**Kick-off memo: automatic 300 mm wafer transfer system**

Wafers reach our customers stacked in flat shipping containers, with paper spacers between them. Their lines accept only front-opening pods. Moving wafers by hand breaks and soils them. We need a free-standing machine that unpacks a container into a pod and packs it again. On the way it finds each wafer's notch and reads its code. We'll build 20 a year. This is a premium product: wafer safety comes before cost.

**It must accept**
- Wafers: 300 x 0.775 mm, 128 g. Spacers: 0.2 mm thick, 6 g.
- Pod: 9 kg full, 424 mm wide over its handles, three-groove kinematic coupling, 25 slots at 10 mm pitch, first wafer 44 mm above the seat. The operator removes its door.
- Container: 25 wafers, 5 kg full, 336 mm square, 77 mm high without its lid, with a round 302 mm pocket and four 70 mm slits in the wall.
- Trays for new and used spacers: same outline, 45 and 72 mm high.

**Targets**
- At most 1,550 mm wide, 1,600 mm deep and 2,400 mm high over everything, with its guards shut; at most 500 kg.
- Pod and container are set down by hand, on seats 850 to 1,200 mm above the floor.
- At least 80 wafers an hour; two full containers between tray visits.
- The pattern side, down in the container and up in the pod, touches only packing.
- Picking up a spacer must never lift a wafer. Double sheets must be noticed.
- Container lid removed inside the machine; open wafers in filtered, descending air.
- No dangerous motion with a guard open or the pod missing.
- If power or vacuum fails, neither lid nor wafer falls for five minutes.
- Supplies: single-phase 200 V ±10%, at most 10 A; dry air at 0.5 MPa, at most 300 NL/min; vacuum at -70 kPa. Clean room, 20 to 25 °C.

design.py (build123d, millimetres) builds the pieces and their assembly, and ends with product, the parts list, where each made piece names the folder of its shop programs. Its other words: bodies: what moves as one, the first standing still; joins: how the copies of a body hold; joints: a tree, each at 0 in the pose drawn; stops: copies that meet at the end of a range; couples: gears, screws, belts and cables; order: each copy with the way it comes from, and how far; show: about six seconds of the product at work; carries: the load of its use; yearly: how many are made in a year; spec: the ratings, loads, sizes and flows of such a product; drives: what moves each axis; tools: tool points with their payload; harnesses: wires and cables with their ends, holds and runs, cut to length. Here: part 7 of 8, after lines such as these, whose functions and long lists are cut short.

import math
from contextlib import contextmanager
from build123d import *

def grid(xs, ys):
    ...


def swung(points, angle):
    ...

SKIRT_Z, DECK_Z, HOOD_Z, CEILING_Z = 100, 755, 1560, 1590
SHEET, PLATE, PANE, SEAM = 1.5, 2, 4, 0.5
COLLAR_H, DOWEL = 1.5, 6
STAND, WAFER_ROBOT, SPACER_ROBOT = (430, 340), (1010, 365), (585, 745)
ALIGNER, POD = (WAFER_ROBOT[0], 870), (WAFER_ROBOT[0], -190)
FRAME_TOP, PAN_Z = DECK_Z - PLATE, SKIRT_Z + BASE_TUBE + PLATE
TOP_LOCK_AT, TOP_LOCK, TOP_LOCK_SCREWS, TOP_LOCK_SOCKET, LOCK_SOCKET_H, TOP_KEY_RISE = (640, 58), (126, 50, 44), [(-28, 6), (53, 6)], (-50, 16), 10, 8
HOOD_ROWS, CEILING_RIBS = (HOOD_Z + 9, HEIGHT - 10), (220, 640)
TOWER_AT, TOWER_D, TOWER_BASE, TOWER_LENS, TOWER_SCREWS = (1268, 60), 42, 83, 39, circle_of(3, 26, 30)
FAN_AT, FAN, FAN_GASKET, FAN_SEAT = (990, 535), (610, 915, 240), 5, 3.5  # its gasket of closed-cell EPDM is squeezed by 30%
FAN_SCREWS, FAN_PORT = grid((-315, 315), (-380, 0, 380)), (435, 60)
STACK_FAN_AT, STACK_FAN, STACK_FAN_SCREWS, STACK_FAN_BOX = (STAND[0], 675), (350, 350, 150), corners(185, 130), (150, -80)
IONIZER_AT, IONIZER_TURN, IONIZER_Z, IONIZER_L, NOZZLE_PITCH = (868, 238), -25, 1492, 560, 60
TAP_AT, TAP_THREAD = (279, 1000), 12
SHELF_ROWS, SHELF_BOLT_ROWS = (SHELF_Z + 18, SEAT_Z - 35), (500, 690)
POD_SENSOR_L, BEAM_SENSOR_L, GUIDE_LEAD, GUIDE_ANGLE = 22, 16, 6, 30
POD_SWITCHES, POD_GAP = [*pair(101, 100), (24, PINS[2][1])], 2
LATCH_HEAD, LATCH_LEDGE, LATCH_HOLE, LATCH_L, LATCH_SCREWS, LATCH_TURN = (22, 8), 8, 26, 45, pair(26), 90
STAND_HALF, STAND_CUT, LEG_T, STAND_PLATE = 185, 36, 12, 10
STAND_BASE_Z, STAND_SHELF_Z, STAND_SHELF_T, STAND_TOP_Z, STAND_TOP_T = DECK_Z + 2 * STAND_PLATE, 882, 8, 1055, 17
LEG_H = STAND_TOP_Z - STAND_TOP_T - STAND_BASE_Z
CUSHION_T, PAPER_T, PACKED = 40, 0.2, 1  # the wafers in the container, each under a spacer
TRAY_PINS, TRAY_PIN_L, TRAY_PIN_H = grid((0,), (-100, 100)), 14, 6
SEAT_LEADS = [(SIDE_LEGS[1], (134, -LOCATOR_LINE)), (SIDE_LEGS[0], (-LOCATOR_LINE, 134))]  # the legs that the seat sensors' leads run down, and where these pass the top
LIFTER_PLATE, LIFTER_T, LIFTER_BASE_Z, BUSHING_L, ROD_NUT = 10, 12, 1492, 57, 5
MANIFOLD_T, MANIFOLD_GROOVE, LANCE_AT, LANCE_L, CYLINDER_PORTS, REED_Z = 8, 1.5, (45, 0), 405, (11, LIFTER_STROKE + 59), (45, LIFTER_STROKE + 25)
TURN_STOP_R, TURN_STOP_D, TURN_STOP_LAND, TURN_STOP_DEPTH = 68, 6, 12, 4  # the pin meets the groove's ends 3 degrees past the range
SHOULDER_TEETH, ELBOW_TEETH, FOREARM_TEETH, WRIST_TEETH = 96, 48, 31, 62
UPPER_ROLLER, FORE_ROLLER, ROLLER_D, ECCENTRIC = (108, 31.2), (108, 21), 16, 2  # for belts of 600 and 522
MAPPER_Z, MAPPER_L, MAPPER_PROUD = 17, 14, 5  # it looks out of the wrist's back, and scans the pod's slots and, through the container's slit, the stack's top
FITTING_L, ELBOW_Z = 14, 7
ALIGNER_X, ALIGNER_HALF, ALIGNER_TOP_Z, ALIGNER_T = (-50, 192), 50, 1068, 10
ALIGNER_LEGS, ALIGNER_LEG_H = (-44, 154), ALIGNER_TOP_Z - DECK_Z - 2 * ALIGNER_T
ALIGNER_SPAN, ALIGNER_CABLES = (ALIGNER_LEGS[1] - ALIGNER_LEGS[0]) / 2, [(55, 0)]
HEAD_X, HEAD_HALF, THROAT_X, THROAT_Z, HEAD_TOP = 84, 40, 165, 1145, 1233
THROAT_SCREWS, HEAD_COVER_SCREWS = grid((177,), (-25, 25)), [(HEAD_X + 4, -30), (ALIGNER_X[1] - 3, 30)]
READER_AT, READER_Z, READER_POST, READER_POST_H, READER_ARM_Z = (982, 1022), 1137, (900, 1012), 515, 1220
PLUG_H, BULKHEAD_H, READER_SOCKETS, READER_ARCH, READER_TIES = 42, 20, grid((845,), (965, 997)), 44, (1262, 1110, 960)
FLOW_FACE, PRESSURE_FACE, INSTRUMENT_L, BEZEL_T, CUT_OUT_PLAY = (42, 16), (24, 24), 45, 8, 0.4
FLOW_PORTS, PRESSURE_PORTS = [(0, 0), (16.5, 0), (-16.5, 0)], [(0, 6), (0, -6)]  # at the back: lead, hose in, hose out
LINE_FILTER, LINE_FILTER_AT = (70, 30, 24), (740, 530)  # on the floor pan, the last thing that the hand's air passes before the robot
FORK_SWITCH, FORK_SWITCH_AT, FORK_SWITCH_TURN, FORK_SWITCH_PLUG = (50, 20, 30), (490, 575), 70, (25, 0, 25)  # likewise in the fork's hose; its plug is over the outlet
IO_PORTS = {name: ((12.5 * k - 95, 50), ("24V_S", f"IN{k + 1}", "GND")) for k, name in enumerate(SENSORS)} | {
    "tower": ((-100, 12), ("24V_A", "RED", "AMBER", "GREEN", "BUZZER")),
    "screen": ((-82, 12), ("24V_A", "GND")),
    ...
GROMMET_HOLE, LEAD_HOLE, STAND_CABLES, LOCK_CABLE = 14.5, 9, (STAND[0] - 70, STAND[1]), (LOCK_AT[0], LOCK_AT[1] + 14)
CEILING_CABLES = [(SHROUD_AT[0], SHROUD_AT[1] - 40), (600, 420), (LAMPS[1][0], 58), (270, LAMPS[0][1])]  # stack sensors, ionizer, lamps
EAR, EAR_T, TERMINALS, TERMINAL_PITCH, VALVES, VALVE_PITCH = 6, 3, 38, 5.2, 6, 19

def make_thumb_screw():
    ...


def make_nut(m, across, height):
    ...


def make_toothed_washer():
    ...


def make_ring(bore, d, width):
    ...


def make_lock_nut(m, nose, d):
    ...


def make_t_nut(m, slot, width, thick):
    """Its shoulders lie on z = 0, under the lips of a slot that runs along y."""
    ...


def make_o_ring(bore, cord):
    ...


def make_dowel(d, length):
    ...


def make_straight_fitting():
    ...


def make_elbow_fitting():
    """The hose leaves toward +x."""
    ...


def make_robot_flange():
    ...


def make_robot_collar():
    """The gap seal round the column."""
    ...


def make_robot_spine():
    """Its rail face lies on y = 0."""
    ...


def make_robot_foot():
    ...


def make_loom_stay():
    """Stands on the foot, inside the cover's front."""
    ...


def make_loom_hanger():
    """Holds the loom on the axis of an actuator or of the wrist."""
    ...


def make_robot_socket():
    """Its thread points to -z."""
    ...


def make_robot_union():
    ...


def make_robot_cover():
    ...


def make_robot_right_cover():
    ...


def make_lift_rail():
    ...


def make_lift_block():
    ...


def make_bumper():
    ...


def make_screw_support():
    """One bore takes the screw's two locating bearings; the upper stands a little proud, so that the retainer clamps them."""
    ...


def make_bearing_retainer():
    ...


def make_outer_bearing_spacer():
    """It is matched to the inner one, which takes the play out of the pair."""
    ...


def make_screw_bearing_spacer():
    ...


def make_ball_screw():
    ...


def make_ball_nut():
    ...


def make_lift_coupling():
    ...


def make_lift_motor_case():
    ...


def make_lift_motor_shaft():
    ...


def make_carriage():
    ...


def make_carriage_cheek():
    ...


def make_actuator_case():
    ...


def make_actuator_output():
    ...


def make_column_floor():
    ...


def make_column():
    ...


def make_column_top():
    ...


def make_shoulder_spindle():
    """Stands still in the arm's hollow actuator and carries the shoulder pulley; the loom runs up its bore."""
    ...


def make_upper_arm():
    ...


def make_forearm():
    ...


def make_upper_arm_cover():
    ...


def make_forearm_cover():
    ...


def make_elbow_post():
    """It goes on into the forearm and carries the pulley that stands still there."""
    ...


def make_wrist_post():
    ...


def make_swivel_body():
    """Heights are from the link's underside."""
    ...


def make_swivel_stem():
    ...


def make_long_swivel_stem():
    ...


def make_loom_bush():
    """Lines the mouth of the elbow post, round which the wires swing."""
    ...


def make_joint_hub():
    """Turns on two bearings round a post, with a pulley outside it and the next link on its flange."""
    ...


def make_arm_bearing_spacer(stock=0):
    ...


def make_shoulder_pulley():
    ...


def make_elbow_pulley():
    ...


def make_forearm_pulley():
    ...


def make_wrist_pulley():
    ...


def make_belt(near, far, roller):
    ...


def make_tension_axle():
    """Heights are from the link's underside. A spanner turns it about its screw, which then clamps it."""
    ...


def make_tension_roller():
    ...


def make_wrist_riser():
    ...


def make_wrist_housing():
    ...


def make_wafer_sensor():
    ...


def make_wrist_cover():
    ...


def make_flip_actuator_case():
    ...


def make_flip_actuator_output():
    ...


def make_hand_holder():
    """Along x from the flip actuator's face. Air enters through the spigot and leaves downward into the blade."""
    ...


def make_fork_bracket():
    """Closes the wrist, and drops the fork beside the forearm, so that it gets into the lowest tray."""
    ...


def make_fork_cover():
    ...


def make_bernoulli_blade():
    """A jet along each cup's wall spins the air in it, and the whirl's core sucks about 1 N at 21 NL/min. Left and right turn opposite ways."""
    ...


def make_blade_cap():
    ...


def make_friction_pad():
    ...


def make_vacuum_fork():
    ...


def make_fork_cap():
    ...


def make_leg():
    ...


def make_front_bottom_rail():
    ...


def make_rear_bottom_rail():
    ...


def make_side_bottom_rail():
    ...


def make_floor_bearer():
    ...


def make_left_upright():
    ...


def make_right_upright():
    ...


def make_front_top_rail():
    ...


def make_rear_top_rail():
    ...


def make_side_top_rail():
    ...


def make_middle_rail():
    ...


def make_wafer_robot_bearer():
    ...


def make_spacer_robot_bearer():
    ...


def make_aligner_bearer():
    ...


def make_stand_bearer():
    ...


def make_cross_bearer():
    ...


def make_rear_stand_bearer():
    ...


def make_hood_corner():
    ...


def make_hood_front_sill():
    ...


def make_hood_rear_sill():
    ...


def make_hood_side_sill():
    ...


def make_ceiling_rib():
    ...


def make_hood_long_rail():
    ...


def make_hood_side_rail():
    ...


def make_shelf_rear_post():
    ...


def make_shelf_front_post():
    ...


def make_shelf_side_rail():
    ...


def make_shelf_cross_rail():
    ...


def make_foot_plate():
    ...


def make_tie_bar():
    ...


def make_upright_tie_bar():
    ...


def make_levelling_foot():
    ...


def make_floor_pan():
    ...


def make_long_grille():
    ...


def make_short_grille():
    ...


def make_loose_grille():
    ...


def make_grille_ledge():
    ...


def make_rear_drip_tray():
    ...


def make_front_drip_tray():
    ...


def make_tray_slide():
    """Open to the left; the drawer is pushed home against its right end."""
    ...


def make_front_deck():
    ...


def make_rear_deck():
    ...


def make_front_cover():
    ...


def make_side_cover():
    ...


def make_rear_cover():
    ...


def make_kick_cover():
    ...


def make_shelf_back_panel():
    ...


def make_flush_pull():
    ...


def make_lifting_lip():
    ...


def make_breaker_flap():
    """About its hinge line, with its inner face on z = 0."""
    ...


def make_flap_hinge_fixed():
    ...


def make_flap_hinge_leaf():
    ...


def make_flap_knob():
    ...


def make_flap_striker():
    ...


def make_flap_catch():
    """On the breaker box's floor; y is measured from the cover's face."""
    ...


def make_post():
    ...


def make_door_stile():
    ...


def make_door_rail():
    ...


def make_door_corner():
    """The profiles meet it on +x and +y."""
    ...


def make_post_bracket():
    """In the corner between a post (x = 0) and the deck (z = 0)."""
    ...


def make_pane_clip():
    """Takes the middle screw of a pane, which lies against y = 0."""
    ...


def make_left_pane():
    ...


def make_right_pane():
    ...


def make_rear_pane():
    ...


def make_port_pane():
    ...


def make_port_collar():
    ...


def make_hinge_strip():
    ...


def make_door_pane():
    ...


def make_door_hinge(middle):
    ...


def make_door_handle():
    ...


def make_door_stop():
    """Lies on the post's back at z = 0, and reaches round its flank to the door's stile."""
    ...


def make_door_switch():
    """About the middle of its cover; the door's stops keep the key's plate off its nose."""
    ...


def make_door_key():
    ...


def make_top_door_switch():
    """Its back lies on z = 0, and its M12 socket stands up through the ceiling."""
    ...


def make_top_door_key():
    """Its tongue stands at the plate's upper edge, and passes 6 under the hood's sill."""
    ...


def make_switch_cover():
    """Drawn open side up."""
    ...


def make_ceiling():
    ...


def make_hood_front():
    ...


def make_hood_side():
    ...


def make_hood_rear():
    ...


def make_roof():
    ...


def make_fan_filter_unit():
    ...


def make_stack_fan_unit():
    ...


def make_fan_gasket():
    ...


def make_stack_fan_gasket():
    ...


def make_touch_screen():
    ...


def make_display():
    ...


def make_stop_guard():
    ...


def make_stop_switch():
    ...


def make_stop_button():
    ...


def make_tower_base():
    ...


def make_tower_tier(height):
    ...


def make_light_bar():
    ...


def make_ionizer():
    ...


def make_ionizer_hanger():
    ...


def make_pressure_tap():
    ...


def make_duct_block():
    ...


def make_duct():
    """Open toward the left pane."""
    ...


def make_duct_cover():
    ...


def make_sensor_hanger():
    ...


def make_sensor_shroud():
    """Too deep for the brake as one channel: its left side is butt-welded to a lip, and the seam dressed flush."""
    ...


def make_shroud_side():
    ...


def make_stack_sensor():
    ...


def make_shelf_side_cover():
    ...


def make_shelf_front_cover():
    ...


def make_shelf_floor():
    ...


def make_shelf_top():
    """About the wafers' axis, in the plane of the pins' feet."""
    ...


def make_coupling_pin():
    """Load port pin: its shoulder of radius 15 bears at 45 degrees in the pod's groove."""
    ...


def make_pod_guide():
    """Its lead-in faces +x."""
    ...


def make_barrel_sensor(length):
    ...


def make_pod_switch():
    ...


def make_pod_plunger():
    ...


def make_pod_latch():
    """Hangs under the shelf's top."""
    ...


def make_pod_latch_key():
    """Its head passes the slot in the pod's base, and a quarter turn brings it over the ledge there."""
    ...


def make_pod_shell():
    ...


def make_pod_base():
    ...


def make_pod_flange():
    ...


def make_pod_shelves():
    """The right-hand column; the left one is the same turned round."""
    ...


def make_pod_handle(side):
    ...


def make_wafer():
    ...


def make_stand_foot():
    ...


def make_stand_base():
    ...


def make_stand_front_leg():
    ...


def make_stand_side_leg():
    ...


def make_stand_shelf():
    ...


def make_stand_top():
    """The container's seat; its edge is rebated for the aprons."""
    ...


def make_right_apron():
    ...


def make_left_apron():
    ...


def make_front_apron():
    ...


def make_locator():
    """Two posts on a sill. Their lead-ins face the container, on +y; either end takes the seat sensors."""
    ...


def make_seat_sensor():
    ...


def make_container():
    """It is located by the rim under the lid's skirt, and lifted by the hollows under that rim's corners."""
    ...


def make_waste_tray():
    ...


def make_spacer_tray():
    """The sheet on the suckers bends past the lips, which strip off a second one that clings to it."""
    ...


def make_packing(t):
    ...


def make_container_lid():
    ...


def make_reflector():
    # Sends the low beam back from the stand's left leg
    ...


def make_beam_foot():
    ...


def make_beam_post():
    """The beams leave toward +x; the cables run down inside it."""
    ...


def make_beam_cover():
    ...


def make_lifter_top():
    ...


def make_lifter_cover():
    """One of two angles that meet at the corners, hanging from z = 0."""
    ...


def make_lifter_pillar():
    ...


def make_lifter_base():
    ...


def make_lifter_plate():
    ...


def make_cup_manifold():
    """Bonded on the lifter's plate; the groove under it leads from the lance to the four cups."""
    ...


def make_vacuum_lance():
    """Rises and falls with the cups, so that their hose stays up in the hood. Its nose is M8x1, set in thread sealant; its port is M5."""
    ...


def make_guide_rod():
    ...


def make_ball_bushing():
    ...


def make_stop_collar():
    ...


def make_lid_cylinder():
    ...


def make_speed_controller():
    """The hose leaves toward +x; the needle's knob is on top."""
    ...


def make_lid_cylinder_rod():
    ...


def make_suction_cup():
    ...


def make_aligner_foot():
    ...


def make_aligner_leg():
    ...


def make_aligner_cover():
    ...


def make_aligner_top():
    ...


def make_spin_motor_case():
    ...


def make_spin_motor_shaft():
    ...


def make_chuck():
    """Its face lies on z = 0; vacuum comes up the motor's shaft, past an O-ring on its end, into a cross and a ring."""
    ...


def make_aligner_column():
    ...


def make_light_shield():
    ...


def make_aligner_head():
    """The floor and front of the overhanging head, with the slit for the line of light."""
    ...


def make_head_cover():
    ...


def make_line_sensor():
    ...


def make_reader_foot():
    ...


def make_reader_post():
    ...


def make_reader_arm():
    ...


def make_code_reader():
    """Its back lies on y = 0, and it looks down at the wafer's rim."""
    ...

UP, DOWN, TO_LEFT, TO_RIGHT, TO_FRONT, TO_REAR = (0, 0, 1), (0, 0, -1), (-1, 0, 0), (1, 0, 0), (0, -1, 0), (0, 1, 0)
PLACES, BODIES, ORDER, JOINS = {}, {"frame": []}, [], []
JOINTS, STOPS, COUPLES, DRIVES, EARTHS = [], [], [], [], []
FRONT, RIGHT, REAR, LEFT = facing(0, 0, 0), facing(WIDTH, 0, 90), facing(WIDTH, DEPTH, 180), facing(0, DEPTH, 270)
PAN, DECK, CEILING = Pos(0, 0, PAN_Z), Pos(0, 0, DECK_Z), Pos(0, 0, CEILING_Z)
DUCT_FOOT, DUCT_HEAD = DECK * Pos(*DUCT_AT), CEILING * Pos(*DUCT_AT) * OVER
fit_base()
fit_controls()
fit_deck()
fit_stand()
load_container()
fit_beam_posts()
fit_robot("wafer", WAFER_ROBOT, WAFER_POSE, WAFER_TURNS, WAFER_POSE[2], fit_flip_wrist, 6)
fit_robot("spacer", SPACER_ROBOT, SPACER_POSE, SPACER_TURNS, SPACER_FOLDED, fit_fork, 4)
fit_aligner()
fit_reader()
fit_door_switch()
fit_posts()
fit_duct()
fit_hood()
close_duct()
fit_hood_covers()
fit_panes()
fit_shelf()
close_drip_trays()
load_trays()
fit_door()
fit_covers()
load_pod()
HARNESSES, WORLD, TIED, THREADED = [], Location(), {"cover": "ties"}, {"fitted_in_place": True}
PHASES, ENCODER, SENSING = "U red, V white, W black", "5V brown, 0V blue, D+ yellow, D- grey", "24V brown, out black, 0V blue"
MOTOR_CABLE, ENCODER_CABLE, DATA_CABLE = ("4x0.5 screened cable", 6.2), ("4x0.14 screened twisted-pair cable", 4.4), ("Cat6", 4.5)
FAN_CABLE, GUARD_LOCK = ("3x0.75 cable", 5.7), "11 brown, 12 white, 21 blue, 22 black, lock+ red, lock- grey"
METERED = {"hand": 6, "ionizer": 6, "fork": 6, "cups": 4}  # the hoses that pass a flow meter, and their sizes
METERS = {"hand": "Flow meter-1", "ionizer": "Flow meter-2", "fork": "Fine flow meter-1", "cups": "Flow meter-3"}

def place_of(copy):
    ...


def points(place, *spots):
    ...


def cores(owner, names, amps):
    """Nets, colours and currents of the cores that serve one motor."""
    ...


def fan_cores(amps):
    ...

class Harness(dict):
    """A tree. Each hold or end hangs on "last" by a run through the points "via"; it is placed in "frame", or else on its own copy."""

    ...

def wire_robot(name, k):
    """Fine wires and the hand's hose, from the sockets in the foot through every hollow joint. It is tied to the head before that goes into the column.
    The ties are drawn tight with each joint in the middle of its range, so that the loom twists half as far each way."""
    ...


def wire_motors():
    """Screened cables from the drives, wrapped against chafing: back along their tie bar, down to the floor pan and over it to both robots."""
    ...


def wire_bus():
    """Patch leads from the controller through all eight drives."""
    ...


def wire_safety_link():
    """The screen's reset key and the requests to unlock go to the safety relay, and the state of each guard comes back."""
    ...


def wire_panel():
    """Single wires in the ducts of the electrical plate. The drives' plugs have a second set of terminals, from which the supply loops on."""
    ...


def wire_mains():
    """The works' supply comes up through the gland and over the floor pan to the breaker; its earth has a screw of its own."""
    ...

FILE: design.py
def wire_fan():
    """Mains for the fan unit and the hood's earth keep to their own side of the duct. A hose brings the fan's control the pressure over the deck."""
    loom, panel = Harness("Fan", "@hood"), PLACES["Electrical plate"][0]
    root = loom.sheet(None, "Electrical plate", (-372, 205), 0, 8)
    start = loom.end(root, "terminals", "Terminal block-1", "ferrule", (-88, 12, 45), pitch=TERMINAL_PITCH)
    last = loom.bar(root, 2, 985, 8, via=points(WORLD, (330, 1000, 400), (200, 1010, 620)))
    for k in (4, 5):
        last = loom.mount(last, f"Large tie mount-{k}", 8, via=points(DUCT_FOOT, (8, 30, 0)) if k == 4 else ())
    last = loom.sheet(last, "Ceiling", (170, 945), 0, 8, via=points(DUCT_HEAD, (8, -30, 0)))
    loom.wire("PE", f"{start}.4", f"{loom.earth(last, 'hood earth', EARTHS[3], TO_FRONT)}.1", "AWG14 green-yellow", 0)
    beside_tap = loom.sheet(last, "Ceiling", (370, 985), 0, 9)
    last = loom.sheet(beside_tap, "Ceiling", (540, 985), 0, 9)
    tap = loom.end(beside_tap, "tap", "Pressure tap-1", "fitting", (0, 0, TAP_THREAD))
    loom.hose(tap, loom.end(last, "fan control", "Fan filter unit-1", "fitting", (-FAN[0] / 2, *FAN_PORT), TO_LEFT, TO_REAR), 4)
    fan = loom.end(last, "fan", "Fan filter unit-1", "C13", (-280, 380, FAN[2] + 22), TO_LEFT, TO_REAR)
    loom.cable(start, fan, *FAN_CABLE, fan_cores(0.9))
    link = Harness("Stack fan", "@hood")
    start = link.end(None, "outlet", "Fan filter unit-1", "Mini-Fit 2x2", (-230, 345, FAN[2] + 22), TO_FRONT)
    inlet = link.end(start, "stack fan", "Stack fan unit-1", "Mini-Fit 2x2", (STACK_FAN_BOX[0], STACK_FAN_BOX[1] - 30, STACK_FAN[2] + 22), TO_FRONT)
    link.cable(start, inlet, *FAN_CABLE, fan_cores(0.15))


def pipe_supplies():
    """Air and vacuum, from the unions in the floor pan through their filters to the valves. The cups' valve is fed through the reservoir, and the fork's through the regulator."""
    for k, (medium, unit) in enumerate((("air", "Filter regulator-1"), ("vacuum", "Vacuum filter-1")), 1):
        hose = Harness(f"Raw {medium}", "@air plate")
        start = hose.end(None, "union", f"Bulkhead union-{k}", "fitting", (0, 0, 10))
        hose.hose(start, hose.socket(start, unit, "in"), 8)
        hose = Harness(f"Clean {medium}", "@air plate")
        start = hose.socket(None, unit, "out")
        hose.hose(start, hose.socket(start, "Valve manifold-1", medium), 8)
    for name, source, load in (
        ("Reservoir in", ("Vacuum filter-1", "branch"), ("Lid reservoir-1", "in")),
        ("Reservoir out", ("Lid reservoir-1", "out"), ("Valve manifold-1", "cups vacuum")),
        ("Regulator in", ("Valve manifold-1", "gallery"), ("Vacuum regulator-1", "in")),
        ("Regulator out", ("Vacuum regulator-1", "out"), ("Valve manifold-1", "fork vacuum")),
    ):
        hose = Harness(name, "@air plate")
        start = hose.socket(None, *source)
        hose.hose(start, hose.socket(start, *load), 6)


def wire_reader():
    """Both cables arch from the reader's plugs to its post, and run down that to the sockets in the deck."""
    for k, name in enumerate(("power", "data")):
        lead, plug, side = Harness(f"Reader {name}", "@reader"), f"Reader {name} plug-1", (READER_POST[0] - 12.6, READER_POST[1] - 5 + 8 * k)
        last = start = lead.end(None, "reader", "Code reader-1", "M12 8", (0, 0, PLUG_H), frame=place_of(plug), drawn=plug)
        top = points(place_of(plug), (0, 0, PLUG_H + READER_ARCH))[0]
        for z in READER_TIES:
            last = lead.tie(last, "Reader post-1", (*side, z - 8 * k), UP, WORLD, via=[((top[0] + side[0]) / 2, side[1], top[2] - 8 + 8 * k)] if last == start else ())
        socket = lead.end(last, "socket", f"Deck socket-{k + 1}", "M12 8", (0, 0, -BULKHEAD_H), DOWN)
        if name == "power":
            lead.cable(start, socket, "2x0.34 cable", 5, [("24V_S", "brown", 0.17), ("GND", "blue", 0.17)])
        else:
            lead.cable(start, socket, "Cat6 blue", 5)


class Field(Harness):
    """Cables from the I/O board, which gather at the first hold. Their housings are crimped on after they are threaded."""

    def feed(self, name, end, amps, d=2.8, size=0.14, via=()):
        """A cable from its socket on the I/O board to an end."""
        nets = IO_PORTS[name][1]
        colours = {2: ("brown", "blue"), 3: ("brown", "black", "blue")}.get(len(nets), ("brown", "red", "orange", "green", "violet", "white", "grey", "yellow", "pink"))
        signal = [net.startswith(("IN", "VALVE")) for net in nets]
        start = self.port(next(iter(self["holds"])), name, via)
        self.cable(start, end, f"{len(nets)}x{size} cable", d, [(net, colour, 0.02 if low else amps) for net, colour, low in zip(nets, colours, signal)])


def flow_port(harness, last, name, port):
    by, at = "JST GH 3" if port == "lead" else "fitting", FLOW_PORTS[("lead", "in", "out").index(port)]
    return harness.end(last, f"{name} flow {port}", METERS[name], by, (*at, -INSTRUMENT_L), DOWN, keyed="numbered sleeve")


def pipe_gauges():
    """Hoses from the valves to the instruments, and on from there over the floor pan to both hands."""
    loom = Harness("Gauges", "@spacer robot", TIED)
    plate = loom.sheet(None, "Air plate", (-105, 365), 90, 15)
    front = loom.bar(plate, 4, 400, 15, 90, via=points(WORLD, (470, 200, 705)))
    for name, d in METERED.items():
        loom.hose(loom.socket(plate, "Valve manifold-1", name), flow_port(loom, front, name, "in"), d)
    loom.hose(loom.socket(plate, "Valve manifold-1", "chuck gauge"), loom.end(front, "pressure", "Pressure switch-1", "fitting", (*PRESSURE_PORTS[1], -INSTRUMENT_L), DOWN), 4)
    loom = Harness("Hands", "@spacer robot", TIED)
    front = loom.bar(None, 4, 235, 12)
    last = loom.sheet(front, "Air plate", (-137, 305), 90, 10, via=points(WORLD, (330, 140, 640), (425, 170, 580)))
    last = loom.sheet(last, "Air plate", (-137, 120), 90, 10, via=points(PLACES["Air plate"][0], (-146, 210, 8)))
    floor = loom.sheet(last, "Floor pan", (480, 440), 90, 10, via=points(WORLD, (435, 330, PAN_Z + 30)))
    (length, _, h), mouth = LINE_FILTER, (0, 0, FITTING_L)
    loom.hose(flow_port(loom, front, "hand", "out"), loom.end(floor, "line filter", "Line filter-1", "fitting", (-length / 2, 0, h / 2), TO_LEFT, TO_REAR), 6)
    (run, _, rise), switch = FORK_SWITCH, "Fork vacuum switch-1"
    loom.hose(flow_port(loom, front, "fork", "out"), loom.end(floor, "vacuum switch", switch, "fitting", (-run / 2, 0, rise / 2), TO_LEFT, TO_REAR), 6)
    hose = Harness("Fork vacuum", "@spacer robot")
    start = hose.end(None, "vacuum switch", switch, "fitting", (run / 2, 0, rise / 2), TO_RIGHT, TO_REAR)
    hose.hose(start, hose.end(hose.sheet(start, "Floor pan", (540, 680), 90, 6), "fork union", "Robot union-2", "fitting", mouth), 6)
    hose = Harness("Hand air", "@spacer robot")
    start = hose.end(None, "line filter", "Line filter-1", "fitting", (length / 2, 0, h / 2), TO_RIGHT, TO_REAR)
    hose.hose(start, hose.end(start, "hand union", "Robot union-1", "fitting", mouth), 6)


def wire_gauges():
    loom = Field("Instruments", "@spacer robot")
    hub = loom.bar(None, 4, 290, 7, 0)
    for name in METERED:
        loom.feed(f"{name} flow", flow_port(loom, hub, name, "lead"), 0.04)
    loom.feed("chuck vacuum", loom.end(hub, "pressure", "Pressure switch-1", "JST GH 3", (*PRESSURE_PORTS[0], -INSTRUMENT_L), DOWN), 0.04)


def wire_beams():
    """Each sensor's own lead runs down its post, through the deck and along a tie bar."""
    for name, sensor, k in (("high beam", "Beam sensor-1", 1), ("low beam", "Tray sensor-1", 2), ("high emitter", "Beam sensor-2", 2)):
        lead, post, high = Field(name.capitalize(), "@hood"), f"Beam post-{k}", name.startswith("high")
        if k == 1:  # close under the deck, out of the drip drawer's way
            last, dip = lead.tape(lead.bar(None, 2, 440, 3, 90), "Front deck-1", (112, 444, -PLATE - 1.4), (0.8, -0.6, 0)), -14
        else:
            last, dip = lead.bar(lead.bar(None, 4, 500 + 10 * high, 3, 90 * high), 4, 670 + 10 * high, 3, 90 * high), -25
        last = lead.tape(last, post, (-12.5, -1.5 - 3 * high, 110 - 20 * high), UP, via=points(place_of(post), (0, 0, dip), (0, 0, 35)), after=sensor)
        via = points(place_of(post), (-10, -5, 180), (-10, -5, 230)) if high else ()
        lead.feed(name, lead.end(last, "sensor", sensor, "lead", (0, 0, -BEAM_SENSOR_L), DOWN, via=via), 0.02, 2.6)


def wire_stand():
    """Each seat sensor's own lead passes the top, runs down the groove of a leg, and leaves under the base."""
    for n, (side, name) in enumerate(grid(("front", "left"), ("seat", "lid"))):
        ((_, turn, at, face), hole), leg, x = SEAT_LEADS[n // 2], ("Stand side leg-2", "Stand side leg-1")[n // 2], 4 * (n % 2) - 2
        lead, frame = Field(f"{side.title()} {name}", "@hood"), Pos(*STAND) * Rot(0, 0, turn)
        last = lead.tape(lead.tape(None, leg, (x, LEG_T - 2.7, 30), UP, after=leg), leg, (x, LEG_T - 2.7, LEG_H - 70), UP, after=leg)
        head = swung([(at, 18 - face)], turn)[0]
        up = points(Pos(*STAND, STAND_TOP_Z), ((head[0] + hole[0]) / 2, (head[1] + hole[1]) / 2, -45), (*hole, -10))
        if side == "front":
            last, up = lead.tape(last, "Stand top-1", (150 + x, -110, -STAND_TOP_T - 1.2), TO_FRONT), up[1:]
        down = points(frame, (at, 20 - face, DECK_Z + 7), (at / 3, -90, DECK_Z + 6)) + points(DECK, (*STAND_CABLES, 0), (*STAND_CABLES, -50))
        lead.feed(f"{side} {name}", lead.end(last, "sensor", f"Seat sensor-{n + 1}", "lead", (0, -7, 7), via=up), 0.02, 2.2, 0.08, down)


def wire_aligner(loom, tie, drives, chuck):
    """Reader and aligner, at the far end of the cross bar."""
    rear = loom.bar(loom.bar(loom.bar(tie, 3, 500, 13), 3, 770, 13), 5, 930, 13)
    power, data = (loom.end(rear, f"reader {name}", f"Deck socket-{k}", "M12 8", (0, 0, 10), keyed="A and X coding") for k, name in ((1, "power"), (2, "data")))
    loom.feed("reader", power, 0.17, 3.5)
    loom.cable(loom.socket(drives, "Controller-1", "reader", via=[(318, 455, 714), (332, 495, 719)], keyed="numbered sleeve"), data, *DATA_CABLE)
    foot, leg = PLACES["Aligner foot"][0], "Aligner leg-2"
    inside = loom.mount(rear, "Large tie mount-1", 10, via=points(foot, (20, 35, -62), (*ALIGNER_CABLES[0], -10), (*ALIGNER_CABLES[0], 15)), after="@aligner")
    step = {"after": "Line emitter-1"}
    motor = loom.end(inside, "spin motor", "Spin motor case-1", "Micro-Fit 2x4", (28.5, 0, -45), TO_RIGHT, TO_REAR, **step)
    lines = cores("aligner", "A+ red, A- white, B+ black, B- green", 1.2) + cores("aligner", ENCODER, 0.05)
    loom.cable(loom.socket(drives, "Stepper driver-1", "motor"), motor, "8x0.25 screened twisted-pair cable", 6, lines)
    loom.hose(chuck, loom.end(inside, "chuck", "Spin motor case-1", "fitting", (0, 0, -80), DOWN, **step), 4)
    receiver = loom.end(inside, "line receiver", "Line receiver-1", "JST GH 4", (-2, 0, 0), DOWN, **step)
    loom.cable(loom.socket(drives, "Controller-1", "line", **THREADED), receiver, *ENCODER_CABLE, cores("line", "24V brown, 0V blue, D+ yellow, D- grey", 0.08))
    bore, hole = THROAT_SCREWS[0][0], ALIGNER_T + ALIGNER_LEG_H - 16
    way = points(foot, (ALIGNER_LEGS[1] - 22, 6, hole - 20), (ALIGNER_LEGS[1], 0, hole), (bore, 0, hole + 25), (bore + 2, 0, THROAT_Z - DECK_Z + 8))
    loom.feed("line emitter", loom.end(inside, "line emitter", "Line emitter-1", "JST GH 2", (33, 0, 16), TO_RIGHT, TO_REAR, via=way, **step), 0.04)


def wire_lifter(loom, tie, outlets):
    cylinder = "Lid cylinder-1"
    barrel = loom.tie(tie, cylinder, (19, 0, 190), UP)
    for k, (name, reed) in enumerate((("lid up", "lid down"), ("lid down", "lid up"))):
        loom.hose(outlets[name], loom.end(barrel, f"{name} port", f"Speed controller-{k + 1}", "fitting", (FITTING_L, 0, ELBOW_Z), TO_RIGHT, UP), 4)
        way = 1 - 2 * k
        via = points(place_of(cylinder), (0, 18, REED_Z[k] + way * 65))
        loom.feed(reed, loom.end(barrel, f"{reed} switch", cylinder, "lead", (-17.5, 0, REED_Z[k] + way * 12), (0, 0, way), via=via), 0.01)


def through_ceiling(k, straight=5):
    return points(CEILING, *((*CEILING_CABLES[k], PLATE / 2 + z) for z in (straight, -straight)))


def wire_hood():
    """Leads, data cables and hoses go up the duct together, and spread over the ceiling."""
    loom = Field("Hood", "@hood", TIED)
    hub = loom.bar(None, 1, 465, 22)
    valves = loom.sheet(hub, "Air plate", (-25, 365), 90, 7, via=points(WORLD, (345, 385, 700), (385, 370, 725), (470, 340, 680)))
    outlets = {name: loom.socket(valves, "Valve manifold-1", name) for name in ("lid up", "lid down")}
    trunk = loom.bar(hub, 2, 640, 21)
    gauges = loom.bar(loom.bar(trunk, 2, 470, 9), 2, 305, 9)
    outlets |= {name: flow_port(loom, gauges, name, "out") for name in ("cups", "ionizer")}
    last = loom.bar(trunk, 2, 790, 21)
    for k in (2, 3):
        last = loom.mount(last, f"Large tie mount-{k}", 21, via=points(DUCT_FOOT, (5, -15, 0)) if k == 2 else ())
    rear = loom.sheet(last, "Ceiling", (130, 790), 90, 21, via=points(DUCT_HEAD, (5, 15, 0)))
    back = loom.sheet(rear, "Ceiling", (310, 895), 20, 7, via=points(CEILING, (CEILING_RIBS[0], 865, 42)))
    loom.feed("rear lamp", loom.end(back, "rear lamp", "Light bar-1", "JST PH 2", (-280, 0, -13), TO_LEFT, TO_REAR, via=through_ceiling(3)), 0.38, 3, 0.2)
    for name in ("height", "colour"):
        loom.feed(name, loom.end(back, name, f"{name.title()} sensor-1", "JST GH 3", (18, 22, -15), TO_REAR, via=through_ceiling(0), after=f"{name.title()} sensor-1", keyed="numbered sleeve"), 0.08)
    middle = loom.sheet(rear, "Ceiling", (130, 580), 90, 20)
    lifter = loom.sheet(middle, "Ceiling", (370, 460), 0, 10, via=points(CEILING, (CEILING_RIBS[0], 465, 42)))
    wire_lifter(loom, loom.sheet(middle, "Ceiling", (300, 315), 0, 9, via=points(CEILING, (CEILING_RIBS[0], 325, 42))), outlets)
    loom.hose(outlets["cups"], loom.end(loom.sheet(lifter, "Ceiling", (595, 265), 90, 4), "lance", "Elbow fitting-2", "fitting", (FITTING_L, 0, ELBOW_Z), TO_RIGHT, UP, via=points(CEILING, (565, 205, 200))), 4)
    loom.feed("ionizer", loom.end(lifter, "ionizer", "Ionizer-1", "JST PH 2", (14 - IONIZER_L / 2, 14, 30), TO_REAR, via=through_ceiling(1, 20)), 0.5, 3, 0.2)
    loom.hose(outlets["ionizer"], loom.end(lifter, "ionizer air", "Ionizer-1", "fitting", (26 - IONIZER_L / 2, 14, 30), TO_REAR, via=through_ceiling(1)), 6)
    front, step = loom.sheet(middle, "Ceiling", (130, 260), 90, 12), {"after": "@hood front"}
    stop = loom.end(front, "stop", "Stop switch-1", "screw", (0, 0, -45), DOWN, pitch=4, **step)
    loom.cable(loom.socket(hub, "Safety relay-1", "stop"), stop, "4x0.34 cable", 5, cores("stop", "11 brown, 12 white, 21 blue, 22 black", 0.02))
    screen = loom.sheet(front, "Ceiling", (320, 150), 0, 10, via=points(CEILING, (CEILING_RIBS[0], 155, 40)))
    loom.feed("screen", loom.end(screen, "screen", "Touch screen-1", "pluggable 3.81 2", (20, -70, -50), DOWN, **step), 0.75, 4, 0.34)
    loom.cable(loom.socket(trunk, "Controller-1", "screen", keyed="numbered sleeve"), loom.end(screen, "screen data", "Touch screen-1", "RJ45", (60, -70, -50), DOWN, **step), *DATA_CABLE)
    last = loom.sheet(screen, "Ceiling", (570, 58), 0, 7)
    last = loom.sheet(last, "Ceiling", (780, 58), 0, 7, via=points(CEILING, (CEILING_RIBS[1], 58, 38)))
    last = loom.sheet(last, "Ceiling", (1040, 58), 0, 7)
    loom.feed("right lamp", loom.end(last, "right lamp", "Light bar-2", "JST PH 2", (-280, 0, -13), TO_LEFT, TO_REAR, via=through_ceiling(2)), 0.38, 3, 0.2)
    loom.feed("tower", loom.end(loom.sheet(last, "Ceiling", (1200, 45), 0, 4), "tower", "Tower base-1", "JST GH 5", out=DOWN), 0.17, 4)
    lock = loom.end(loom.sheet(screen, "Ceiling", (500, 110), -15, 4.5), "top lock", "Top door switch-1", "M12 8", (*TOP_LOCK_SOCKET, LOCK_SOCKET_H))
    loom.cable(loom.socket(hub, "Safety relay-1", "top door", keyed="numbered sleeve", **THREADED), lock, "6x0.14 cable", 4.5, cores("top door", GUARD_LOCK, 0.13))


def wire_deck():
    """Along the front bar to the valves, and back to the aligner."""
    loom = Field("Deck", "@hood", TIED)
    hub = loom.bar(None, 4, 430, 15)
    drives = loom.bar(loom.bar(hub, 1, 305, 12, 180), 1, 380, 12, 180)
    valves = loom.sheet(hub, "Air plate", (-60, 365), 90, 8)
    loom.feed("valves", loom.socket(valves, "Valve manifold-1", "coils"), 0.12, 4.8)
    middle = loom.bar(hub, 4, 560, 14)
    corner = loom.bar(middle, 4, 700, 14)
    controller, way = loom.socket(drives, "Controller-1", "vacuum", **THREADED), points(PLACES["Air plate"][0], (-58, 335, 75), (-64, 270, 112), (-70, 150, 115))
    switch, setting = loom.socket(middle, "Lid reservoir-1", "switch", keyed="numbered sleeve"), loom.socket(valves, "Vacuum regulator-1", "setting", via=way, keyed="numbered sleeve")
    loom.cable(controller, switch, "3x0.14 cable", 2.8, cores("reservoir", SENSING, 0.02))
    loom.cable(controller, setting, "3x0.14 screened cable", 3.2, cores("regulator", "24V brown, set white, 0V blue", 0.08), first=4)
    wire_aligner(loom, loom.bar(corner, 3, 235, 13), drives, loom.socket(middle, "Valve manifold-1", "chuck"))


def wire_door():
    """The switch's own lead passes the deck, and goes over the electrical plate to the safety relay."""
    lead = Harness("Door", "@hood")
    tie = lead.bar(None, 4, 545, 5.4, 0)
    switch = lead.end(tie, "switch", "Door switch-1", "lead", (0, -10, 26), TO_REAR, via=points(DECK, (*LOCK_CABLE, -8), (*LOCK_CABLE, 2)))
    relay = lead.socket(lead.bar(tie, 1, 345, 5.4, 0, via=points(WORLD, (400, 195, 728), (350, 270, 700))), "Safety relay-1", "door", **THREADED)
    lead.cable(relay, switch, "6x0.25 cable", 5.4, cores("door", GUARD_LOCK, 0.13))

def wire_pod():
    """The sensor reports to the I/O board; each switch, and the latch, has an input of its own at the safety relay."""
    lead, way = Field("Pod", "@hood", TIED), points(FRONT, (POD[0], SHELF_BOLT_ROWS[1], -12), (POD[0], SHELF_BOLT_ROWS[1], 12))
    hub = lead.bar(None, 4, 480, 7.5, 180)
    last = lead.bar(lead.bar(hub, 4, 740, 7.5, 180), 3, 90, 11)
    last = lead.mount(last, "Tie mount-5", 7.5, via=points(WORLD, (880, 55, 690)) + way, after="@pod seat")
    step = {"out": DOWN, "after": "@pod seat"}
    lead.feed("pod", lead.end(last, "sensor", "Pod sensor-1", "lead", (0, 0, -POD_SENSOR_L), **step), 0.02)
    relay = lead.socket(lead.bar(hub, 1, 325, 7, via=points(WORLD, (410, 160, 704), (345, 200, 690))), "Safety relay-1", "pod", **THREADED)
    for k in range(1, len(POD_SWITCHES) + 1):
        switch = lead.end(last, f"switch {k}", f"Pod switch-{k}", "lead", (0, 0, -POD_SENSOR_L), **step)
        lead.cable(relay, switch, "2x0.14 cable", 2.4, cores("pod", f"{k}3 brown, {k}4 blue", 0.02), first=2 * k - 1)
    latch = lead.end(last, "latch", "Pod latch-1", "lead", (0, 0, -LATCH_L), **step)
    lead.cable(relay, latch, "4x0.14 cable", 3.2, cores("pod", "43 brown, 44 blue, lock+ red, lock- grey", 0.13), first=7)


wire_robot("wafer", 1)
wire_robot("spacer", 2)
wire_mains()
wire_panel()
wire_bus()
wire_safety_link()
wire_motors()
wire_fan()
wire_reader()
pipe_supplies()
pipe_gauges()
wire_gauges()
wire_stand()
wire_beams()
wire_pod()
wire_door()
wire_deck()
wire_hood()


def copies(name, piece):
    return [place * piece for place in PLACES[name]]


if __name__ == "__main__":
    assembly = Compound(children=[
        *copies("Nut M3", make_nut(3, 5.5, 2.4)),  # Nut M3
        *copies("Nut M4", make_nut(4, 7, 3.2)),  # Nut M4
        *copies("Nut M5", make_nut(5, 8, 4.7)),  # Nut M5
        *copies("Earth lock washer", make_toothed_washer()),  # Earth lock washer
        *copies("Foot nut", make_nut(16, 24, 8)),  # Foot nut
        *copies("Rod nut", make_nut(10, 16, ROD_NUT)),  # Rod nut
        *copies("Sensor nut", make_nut(8, 13, 4)),  # Sensor nut
        *copies("Union nut", make_nut(14, 19, 4)),  # Union nut
        *copies("Gland nut", make_nut(20, 26, 5)),  # Gland nut
        *copies("Stop nut", make_nut(22, 28, 6)),  # Stop nut
        *copies("Arm bearing inner", make_ring(20, 23.8, 7)),  # Arm bearing inner
        *copies("Arm bearing outer", make_ring(24.3, 32, 7)),  # Arm bearing outer
        *copies("Screw bearing inner", make_ring(8, 12.5, 7)),  # Screw bearing inner
        *copies("Screw bearing outer", make_ring(13, 22, 7)),  # Screw bearing outer
        *copies("Joint lock nut", make_lock_nut(20, 23.4, 29)),  # Joint lock nut
        *copies("Screw lock nut", make_lock_nut(8, 12, 16)),  # Screw lock nut
        *copies("Post nut M5", make_t_nut(5, 8, 14, 4)),  # Post nut M5
        *copies("Post nut M4", make_t_nut(4, 8, 14, 4)),  # Post nut M4
        *copies("Door nut", make_t_nut(4, 6, 10, 3)),  # Door nut
        *copies("Turn stop pin", make_dowel(TURN_STOP_D, 16)),  # Turn stop pin
        *copies("Aligner dowel", make_dowel(DOWEL, 20)),  # Aligner dowel
        *copies("Robot dowel", make_dowel(DOWEL, 26)),  # Robot dowel
        *copies("Stand dowel", make_dowel(DOWEL, 30)),  # Stand dowel
        *copies("Tray pin", make_dowel(DOWEL, TRAY_PIN_L)),  # Tray pin
        *copies("Port seal", make_o_ring(4, 1)),  # Port seal
        *copies("Holder seal", make_o_ring(14, 1.5)),  # Holder seal
        *copies("Straight fitting", make_straight_fitting()),  # Straight fitting
        *copies("Elbow fitting", make_elbow_fitting()),  # Elbow fitting
        *copies("Speed controller", make_speed_controller()),  # Speed controller
        *copies("Robot flange", make_robot_flange()),  # Robot flange
        *copies("Robot collar", make_robot_collar()),  # Robot collar
        *copies("Robot spine", make_robot_spine()),  # Robot spine
        *copies("Robot foot", make_robot_foot()),  # Robot foot
        *copies("Robot cover", make_robot_cover()),  # Robot cover
        *copies("Robot right cover", make_robot_right_cover()),  # Robot right cover
        *copies("Loom stay", make_loom_stay()),  # Loom stay
        *copies("Loom hanger", make_loom_hanger()),  # Loom hanger
        *copies("Motor socket", make_robot_socket()),  # Motor socket
        *copies("Signal socket", make_robot_socket()),  # Signal socket
        *copies("Robot union", make_robot_union()),  # Robot union
        *copies("Lift rail", make_lift_rail()),  # Lift rail
        *copies("Lift block", make_lift_block()),  # Lift block
        *copies("Bumper", make_bumper()),  # Bumper
        *copies("Screw support", make_screw_support()),  # Screw support
        *copies("Screw bearing spacer", make_screw_bearing_spacer()),  # Screw bearing spacer
        *copies("Outer bearing spacer", make_outer_bearing_spacer()),  # Outer bearing spacer
        *copies("Bearing retainer", make_bearing_retainer()),  # Bearing retainer
        *copies("Ball screw", make_ball_screw()),  # Ball screw
        *copies("Ball nut", make_ball_nut()),  # Ball nut
        *copies("Lift coupling", make_lift_coupling()),  # Lift coupling
        *copies("Lift motor case", make_lift_motor_case()),  # Lift motor case
        *copies("Lift motor shaft", make_lift_motor_shaft()),  # Lift motor shaft
        *copies("Carriage", make_carriage()),  # Carriage
        *copies("Carriage cheek", make_carriage_cheek()),  # Carriage cheek
        *copies("Actuator case", make_actuator_case()),  # Actuator case
        *copies("Actuator output", make_actuator_output()),  # Actuator output
        *copies("Column floor", make_column_floor()),  # Column floor
        *copies("Column", make_column()),  # Column
        *copies("Column top", make_column_top()),  # Column top
        *copies("Shoulder spindle", make_shoulder_spindle()),  # Shoulder spindle
        *copies("Upper arm", make_upper_arm()),  # Upper arm
        *copies("Forearm", make_forearm()),  # Forearm
        *copies("Upper arm cover", make_upper_arm_cover()),  # Upper arm cover
        *copies("Forearm cover", make_forearm_cover()),  # Forearm cover
        *copies("Elbow post", make_elbow_post()),  # Elbow post
        *copies("Wrist post", make_wrist_post()),  # Wrist post
        *copies("Swivel body", make_swivel_body()),  # Swivel body
        *copies("Swivel stem", make_swivel_stem()),  # Swivel stem
        *copies("Long swivel stem", make_long_swivel_stem()),  # Long swivel stem
        *copies("Loom bush", make_loom_bush()),  # Loom bush
        *copies("Joint hub", make_joint_hub()),  # Joint hub
        *copies("Arm bearing spacer", make_arm_bearing_spacer()),  # Arm bearing spacer
        *copies("Shoulder pulley", make_shoulder_pulley()),  # Shoulder pulley
        *copies("Elbow pulley", make_elbow_pulley()),  # Elbow pulley
        *copies("Forearm pulley", make_forearm_pulley()),  # Forearm pulley
        *copies("Wrist pulley", make_wrist_pulley()),  # Wrist pulley
        *copies("Upper arm belt", make_belt(SHOULDER_TEETH, ELBOW_TEETH, UPPER_ROLLER)),  # Upper arm belt
        *copies("Forearm belt", make_belt(FOREARM_TEETH, WRIST_TEETH, FORE_ROLLER)),  # Forearm belt
        *copies("Tension axle", make_tension_axle()),  # Tension axle
        *copies("Tension roller", make_tension_roller()),  # Tension roller
        *copies("Wrist riser", make_wrist_riser()),  # Wrist riser
        *copies("Wrist housing", make_wrist_housing()),  # Wrist housing
        *copies("Mapping sensor", make_barrel_sensor(MAPPER_L)),  # Mapping sensor
        *copies("Wafer sensor", make_wafer_sensor()),  # Wafer sensor
        *copies("Wrist cover", make_wrist_cover()),  # Wrist cover
        *copies("Flip actuator case", make_flip_actuator_case()),  # Flip actuator case
        *copies("Flip actuator output", make_flip_actuator_output()),  # Flip actuator output
        *copies("Hand holder", make_hand_holder()),  # Hand holder
        *copies("Fork bracket", make_fork_bracket()),  # Fork bracket
        *copies("Fork cover", make_fork_cover()),  # Fork cover
        *copies("Bernoulli blade", make_bernoulli_blade()),  # Bernoulli blade
        *copies("Blade cap", make_blade_cap()),  # Blade cap
        *copies("Friction pad", make_friction_pad()),  # Friction pad
        *copies("Vacuum fork", make_vacuum_fork()),  # Vacuum fork
        *copies("Fork cap", make_fork_cap()),  # Fork cap
        *copies("Leg", make_leg()),  # Leg
        *copies("Front bottom rail", make_front_bottom_rail()),  # Front bottom rail
        *copies("Rear bottom rail", make_rear_bottom_rail()),  # Rear bottom rail
        *copies("Side bottom rail", make_side_bottom_rail()),  # Side bottom rail
        *copies("Floor bearer", make_floor_bearer()),  # Floor bearer
        *copies("Left upright", make_left_upright()),  # Left upright
        *copies("Right upright", make_right_upright()),  # Right upright
        *copies("Front top rail", make_front_top_rail()),  # Front top rail
        *copies("Rear top rail", make_rear_top_rail()),  # Rear top rail
        *copies("Side top rail", make_side_top_rail()),  # Side top rail
        *copies("Middle rail", make_middle_rail()),  # Middle rail
        *copies("Wafer robot bearer", make_wafer_robot_bearer()),  # Wafer robot bearer
        *copies("Spacer robot bearer", make_spacer_robot_bearer()),  # Spacer robot bearer
        *copies("Aligner bearer", make_aligner_bearer()),  # Aligner bearer
        *copies("Stand bearer", make_stand_bearer()),  # Stand bearer
        *copies("Cross bearer", make_cross_bearer()),  # Cross bearer
        *copies("Rear stand bearer", make_rear_stand_bearer()),  # Rear stand bearer
        *copies("Hood corner", make_hood_corner()),  # Hood corner
        *copies("Hood front sill", make_hood_front_sill()),  # Hood front sill
        *copies("Hood rear sill", make_hood_rear_sill()),  # Hood rear sill
        *copies("Hood side sill", make_hood_side_sill()),  # Hood side sill
        *copies("Ceiling rib", make_ceiling_rib()),  # Ceiling rib
        *copies("Hood long rail", make_hood_long_rail()),  # Hood long rail
        *copies("Hood side rail", make_hood_side_rail()),  # Hood side rail
        *copies("Shelf rear post", make_shelf_rear_post()),  # Shelf rear post
        *copies("Shelf front post", make_shelf_front_post()),  # Shelf front post
        *copies("Shelf side rail", make_shelf_side_rail()),  # Shelf side rail
        *copies("Shelf cross rail", make_shelf_cross_rail()),  # Shelf cross rail
        *copies("Foot plate", make_foot_plate()),  # Foot plate
        *copies("Tie bar", make_tie_bar()),  # Tie bar
        *copies("Upright tie bar", make_upright_tie_bar()),  # Upright tie bar
        *copies("Levelling foot", make_levelling_foot()),  # Levelling foot
        *copies("Floor pan", make_floor_pan()),  # Floor pan
        *copies("Front deck", make_front_deck()),  # Front deck
        *copies("Rear deck", make_rear_deck()),  # Rear deck
        *copies("Long grille", make_long_grille()),  # Long grille
        *copies("Short grille", make_short_grille()),  # Short grille
        *copies("Loose grille", make_loose_grille()),  # Loose grille
        *copies("Grille ledge", make_grille_ledge()),  # Grille ledge
        *copies("Front drip tray", make_front_drip_tray()),  # Front drip tray
        *copies("Rear drip tray", make_rear_drip_tray()),  # Rear drip tray
        *copies("Tray slide", make_tray_slide()),  # Tray slide
        *copies("Front cover", make_front_cover()),  # Front cover
        *copies("Side cover", make_side_cover()),  # Side cover
        *copies("Rear cover", make_rear_cover()),  # Rear cover
        *copies("Kick cover", make_kick_cover()),  # Kick cover
        *copies("Shelf back panel", make_shelf_back_panel()),  # Shelf back panel
        *copies("Flush pull", make_flush_pull()),  # Flush pull
        *copies("Lifting lip", make_lifting_lip()),  # Lifting lip
        *copies("Breaker flap", make_breaker_flap()),  # Breaker flap
        *copies("Flap hinge fixed", make_flap_hinge_fixed()),  # Flap hinge fixed
        *copies("Flap hinge leaf", make_flap_hinge_leaf()),  # Flap hinge leaf
        *copies("Flap knob", make_flap_knob()),  # Flap knob
        *copies("Flap striker", make_flap_striker()),  # Flap striker
        *copies("Flap catch", make_flap_catch()),  # Flap catch
        *copies("Post", make_post()),  # Post
        *copies("Door stile", make_door_stile()),  # Door stile
        *copies("Door rail", make_door_rail()),  # Door rail
        *copies("Door corner", make_door_corner()),  # Door corner
        *copies("Post bracket", make_post_bracket()),  # Post bracket
        *copies("Pane clip", make_pane_clip()),  # Pane clip
        *copies("Left pane", make_left_pane()),  # Left pane
        *copies("Right pane", make_right_pane()),  # Right pane
        *copies("Rear pane", make_rear_pane()),  # Rear pane
        *copies("Port pane", make_port_pane()),  # Port pane
        *copies("Port collar", make_port_collar()),  # Port collar
        *copies("Hinge strip", make_hinge_strip()),  # Hinge strip
        *copies("Door pane", make_door_pane()),  # Door pane
        *copies("Door hinge fixed", make_door_hinge(False)),  # Door hinge fixed
        *copies("Door hinge leaf", make_door_hinge(True)),  # Door hinge leaf
        *copies("Door handle", make_door_handle()),  # Door handle
        *copies("Door stop", make_door_stop()),  # Door stop
        *copies("Door switch", make_door_switch()),  # Door switch
        *copies("Door key", make_door_key()),  # Door key
        *copies("Top door switch", make_top_door_switch()),  # Top door switch
        *copies("Top door key", make_top_door_key()),  # Top door key
        *copies("Switch cover", make_switch_cover()),  # Switch cover
        *copies("Ceiling", make_ceiling()),  # Ceiling
        *copies("Hood front", make_hood_front()),  # Hood front
        *copies("Hood side", make_hood_side()),  # Hood side
        *copies("Hood rear", make_hood_rear()),  # Hood rear
        *copies("Roof", make_roof()),  # Roof
        *copies("Fan filter unit", make_fan_filter_unit()),  # Fan filter unit
        *copies("Fan gasket", make_fan_gasket()),  # Fan gasket
        *copies("Stack fan unit", make_stack_fan_unit()),  # Stack fan unit
        *copies("Stack fan gasket", make_stack_fan_gasket()),  # Stack fan gasket
        *copies("Touch screen", make_touch_screen()),  # Touch screen
        *copies("Display", make_display()),  # Display
        *copies("Stop guard", make_stop_guard()),  # Stop guard
        *copies("Stop switch", make_stop_switch()),  # Stop switch
        *copies("Stop button", make_stop_button()),  # Stop button
        *copies("Tower base", make_tower_base()),  # Tower base
        *copies("Green lens", make_tower_tier(TOWER_LENS)),  # Green lens
        *copies("Amber lens", make_tower_tier(TOWER_LENS)),  # Amber lens
        *copies("Red lens", make_tower_tier(TOWER_LENS)),  # Red lens
        *copies("Tower buzzer", make_tower_tier(53)),  # Tower buzzer
        *copies("Light bar", make_light_bar()),  # Light bar
        *copies("Ionizer", make_ionizer()),  # Ionizer
        *copies("Ionizer hanger", make_ionizer_hanger()),  # Ionizer hanger
        *copies("Pressure tap", make_pressure_tap()),  # Pressure tap
        *copies("Duct block", make_duct_block()),  # Duct block
        *copies("Duct", make_duct()),  # Duct
        *copies("Duct cover", make_duct_cover()),  # Duct cover
        *copies("Sensor hanger", make_sensor_hanger()),  # Sensor hanger
        *copies("Sensor shroud", make_sensor_shroud()),  # Sensor shroud
        *copies("Shroud side", make_shroud_side()),  # Shroud side
        *copies("Height sensor", make_stack_sensor()),  # Height sensor
        *copies("Colour sensor", make_stack_sensor()),  # Colour sensor
        *copies("Shelf side cover", make_shelf_side_cover()),  # Shelf side cover
        *copies("Shelf front cover", make_shelf_front_cover()),  # Shelf front cover
        *copies("Shelf floor", make_shelf_floor()),  # Shelf floor
        *copies("Shelf top", make_shelf_top()),  # Shelf top
        *copies("Coupling pin", make_coupling_pin()),  # Coupling pin
        *copies("Pod guide", make_pod_guide()),  # Pod guide
        *copies("Pod sensor", make_barrel_sensor(POD_SENSOR_L)),  # Pod sensor
        *copies("Pod switch", make_pod_switch()),  # Pod switch
        *copies("Pod plunger", make_pod_plunger()),  # Pod plunger
        *copies("Pod latch", make_pod_latch()),  # Pod latch
        *copies("Pod latch key", make_pod_latch_key()),  # Pod latch key
        *copies("Beam sensor", make_barrel_sensor(BEAM_SENSOR_L)),  # Beam sensor
        *copies("Tray sensor", make_barrel_sensor(BEAM_SENSOR_L)),  # Tray sensor
        *copies("Reflector", make_reflector()),  # Reflector
        *copies("Pod shell", make_pod_shell()),  # Pod shell
        *copies("Pod base", make_pod_base()),  # Pod base
        *copies("Pod flange", make_pod_flange()),  # Pod flange
        *copies("Pod shelves", make_pod_shelves()),  # Pod shelves
        *copies("Left pod handle", make_pod_handle(-1)),  # Left pod handle
        *copies("Right pod handle", make_pod_handle(1)),  # Right pod handle
        *copies("Stand foot", make_stand_foot()),  # Stand foot
        *copies("Stand base", make_stand_base()),  # Stand base
        *copies("Stand front leg", make_stand_front_leg()),  # Stand front leg
        *copies("Thumb screw", make_thumb_screw()),  # Thumb screw
        *copies("Stand side leg", make_stand_side_leg()),  # Stand side leg
        *copies("Stand shelf", make_stand_shelf()),  # Stand shelf
        *copies("Stand top", make_stand_top()),  # Stand top
        *copies("Right apron", make_right_apron()),  # Right apron
        *copies("Left apron", make_left_apron()),  # Left apron
        *copies("Front apron", make_front_apron()),  # Front apron
        *copies("Locator", make_locator()),  # Locator
        *copies("Seat sensor", make_seat_sensor()),  # Seat sensor
        *copies("Container", make_container()),  # Container
        *copies("Foam cushion", make_packing(CUSHION_T)),  # Foam cushion
        *copies("Wafer", make_wafer()),  # Wafer
        *copies("Paper spacer", make_packing(PAPER_T)),  # Paper spacer
        *copies("Waste tray", make_waste_tray()),  # Waste tray
        *copies("Spacer tray", make_spacer_tray()),  # Spacer tray
        *copies("Container lid", make_container_lid()),  # Container lid
        *copies("Beam foot", make_beam_foot()),  # Beam foot
        *copies("Beam post", make_beam_post()),  # Beam post
        *copies("Beam cover", make_beam_cover()),  # Beam cover
        *copies("Lifter top", make_lifter_top()),  # Lifter top
        *copies("Lifter cover", make_lifter_cover()),  # Lifter cover
        *copies("Lifter pillar", make_lifter_pillar()),  # Lifter pillar
        *copies("Lifter base", make_lifter_base()),  # Lifter base
        *copies("Lifter plate", make_lifter_plate()),  # Lifter plate
        *copies("Cup manifold", make_cup_manifold()),  # Cup manifold
        *copies("Vacuum lance", make_vacuum_lance()),  # Vacuum lance
        *copies("Guide rod", make_guide_rod()),  # Guide rod
        *copies("Ball bushing", make_ball_bushing()),  # Ball bushing
        *copies("Stop collar", make_stop_collar()),  # Stop collar
        *copies("Lid cylinder", make_lid_cylinder()),  # Lid cylinder
        *copies("Lid cylinder rod", make_lid_cylinder_rod()),  # Lid cylinder rod
        *copies("Suction cup", make_suction_cup()),  # Suction cup
        *copies("Aligner foot", make_aligner_foot()),  # Aligner foot
        *copies("Aligner leg", make_aligner_leg()),  # Aligner leg
        *copies("Aligner cover", make_aligner_cover()),  # Aligner cover
        *copies("Aligner top", make_aligner_top()),  # Aligner top
        *copies("Spin motor case", make_spin_motor_case()),  # Spin motor case
        *copies("Spin motor shaft", make_spin_motor_shaft()),  # Spin motor shaft
        *copies("Chuck", make_chuck()),  # Chuck
        *copies("Aligner column", make_aligner_column()),  # Aligner column
        *copies("Light shield", make_light_shield()),  # Light shield
        *copies("Aligner head", make_aligner_head()),  # Aligner head
        *copies("Head cover", make_head_cover()),  # Head cover
        *copies("Line receiver", make_line_sensor()),  # Line receiver
        *copies("Line emitter", make_line_sensor()),  # Line emitter
        *copies("Reader foot", make_reader_foot()),  # Reader foot
        *copies("Reader post", make_reader_post()),  # Reader post
        *copies("Reader arm", make_reader_arm()),  # Reader arm
        *copies("Code reader", make_code_reader()),  # Code reader
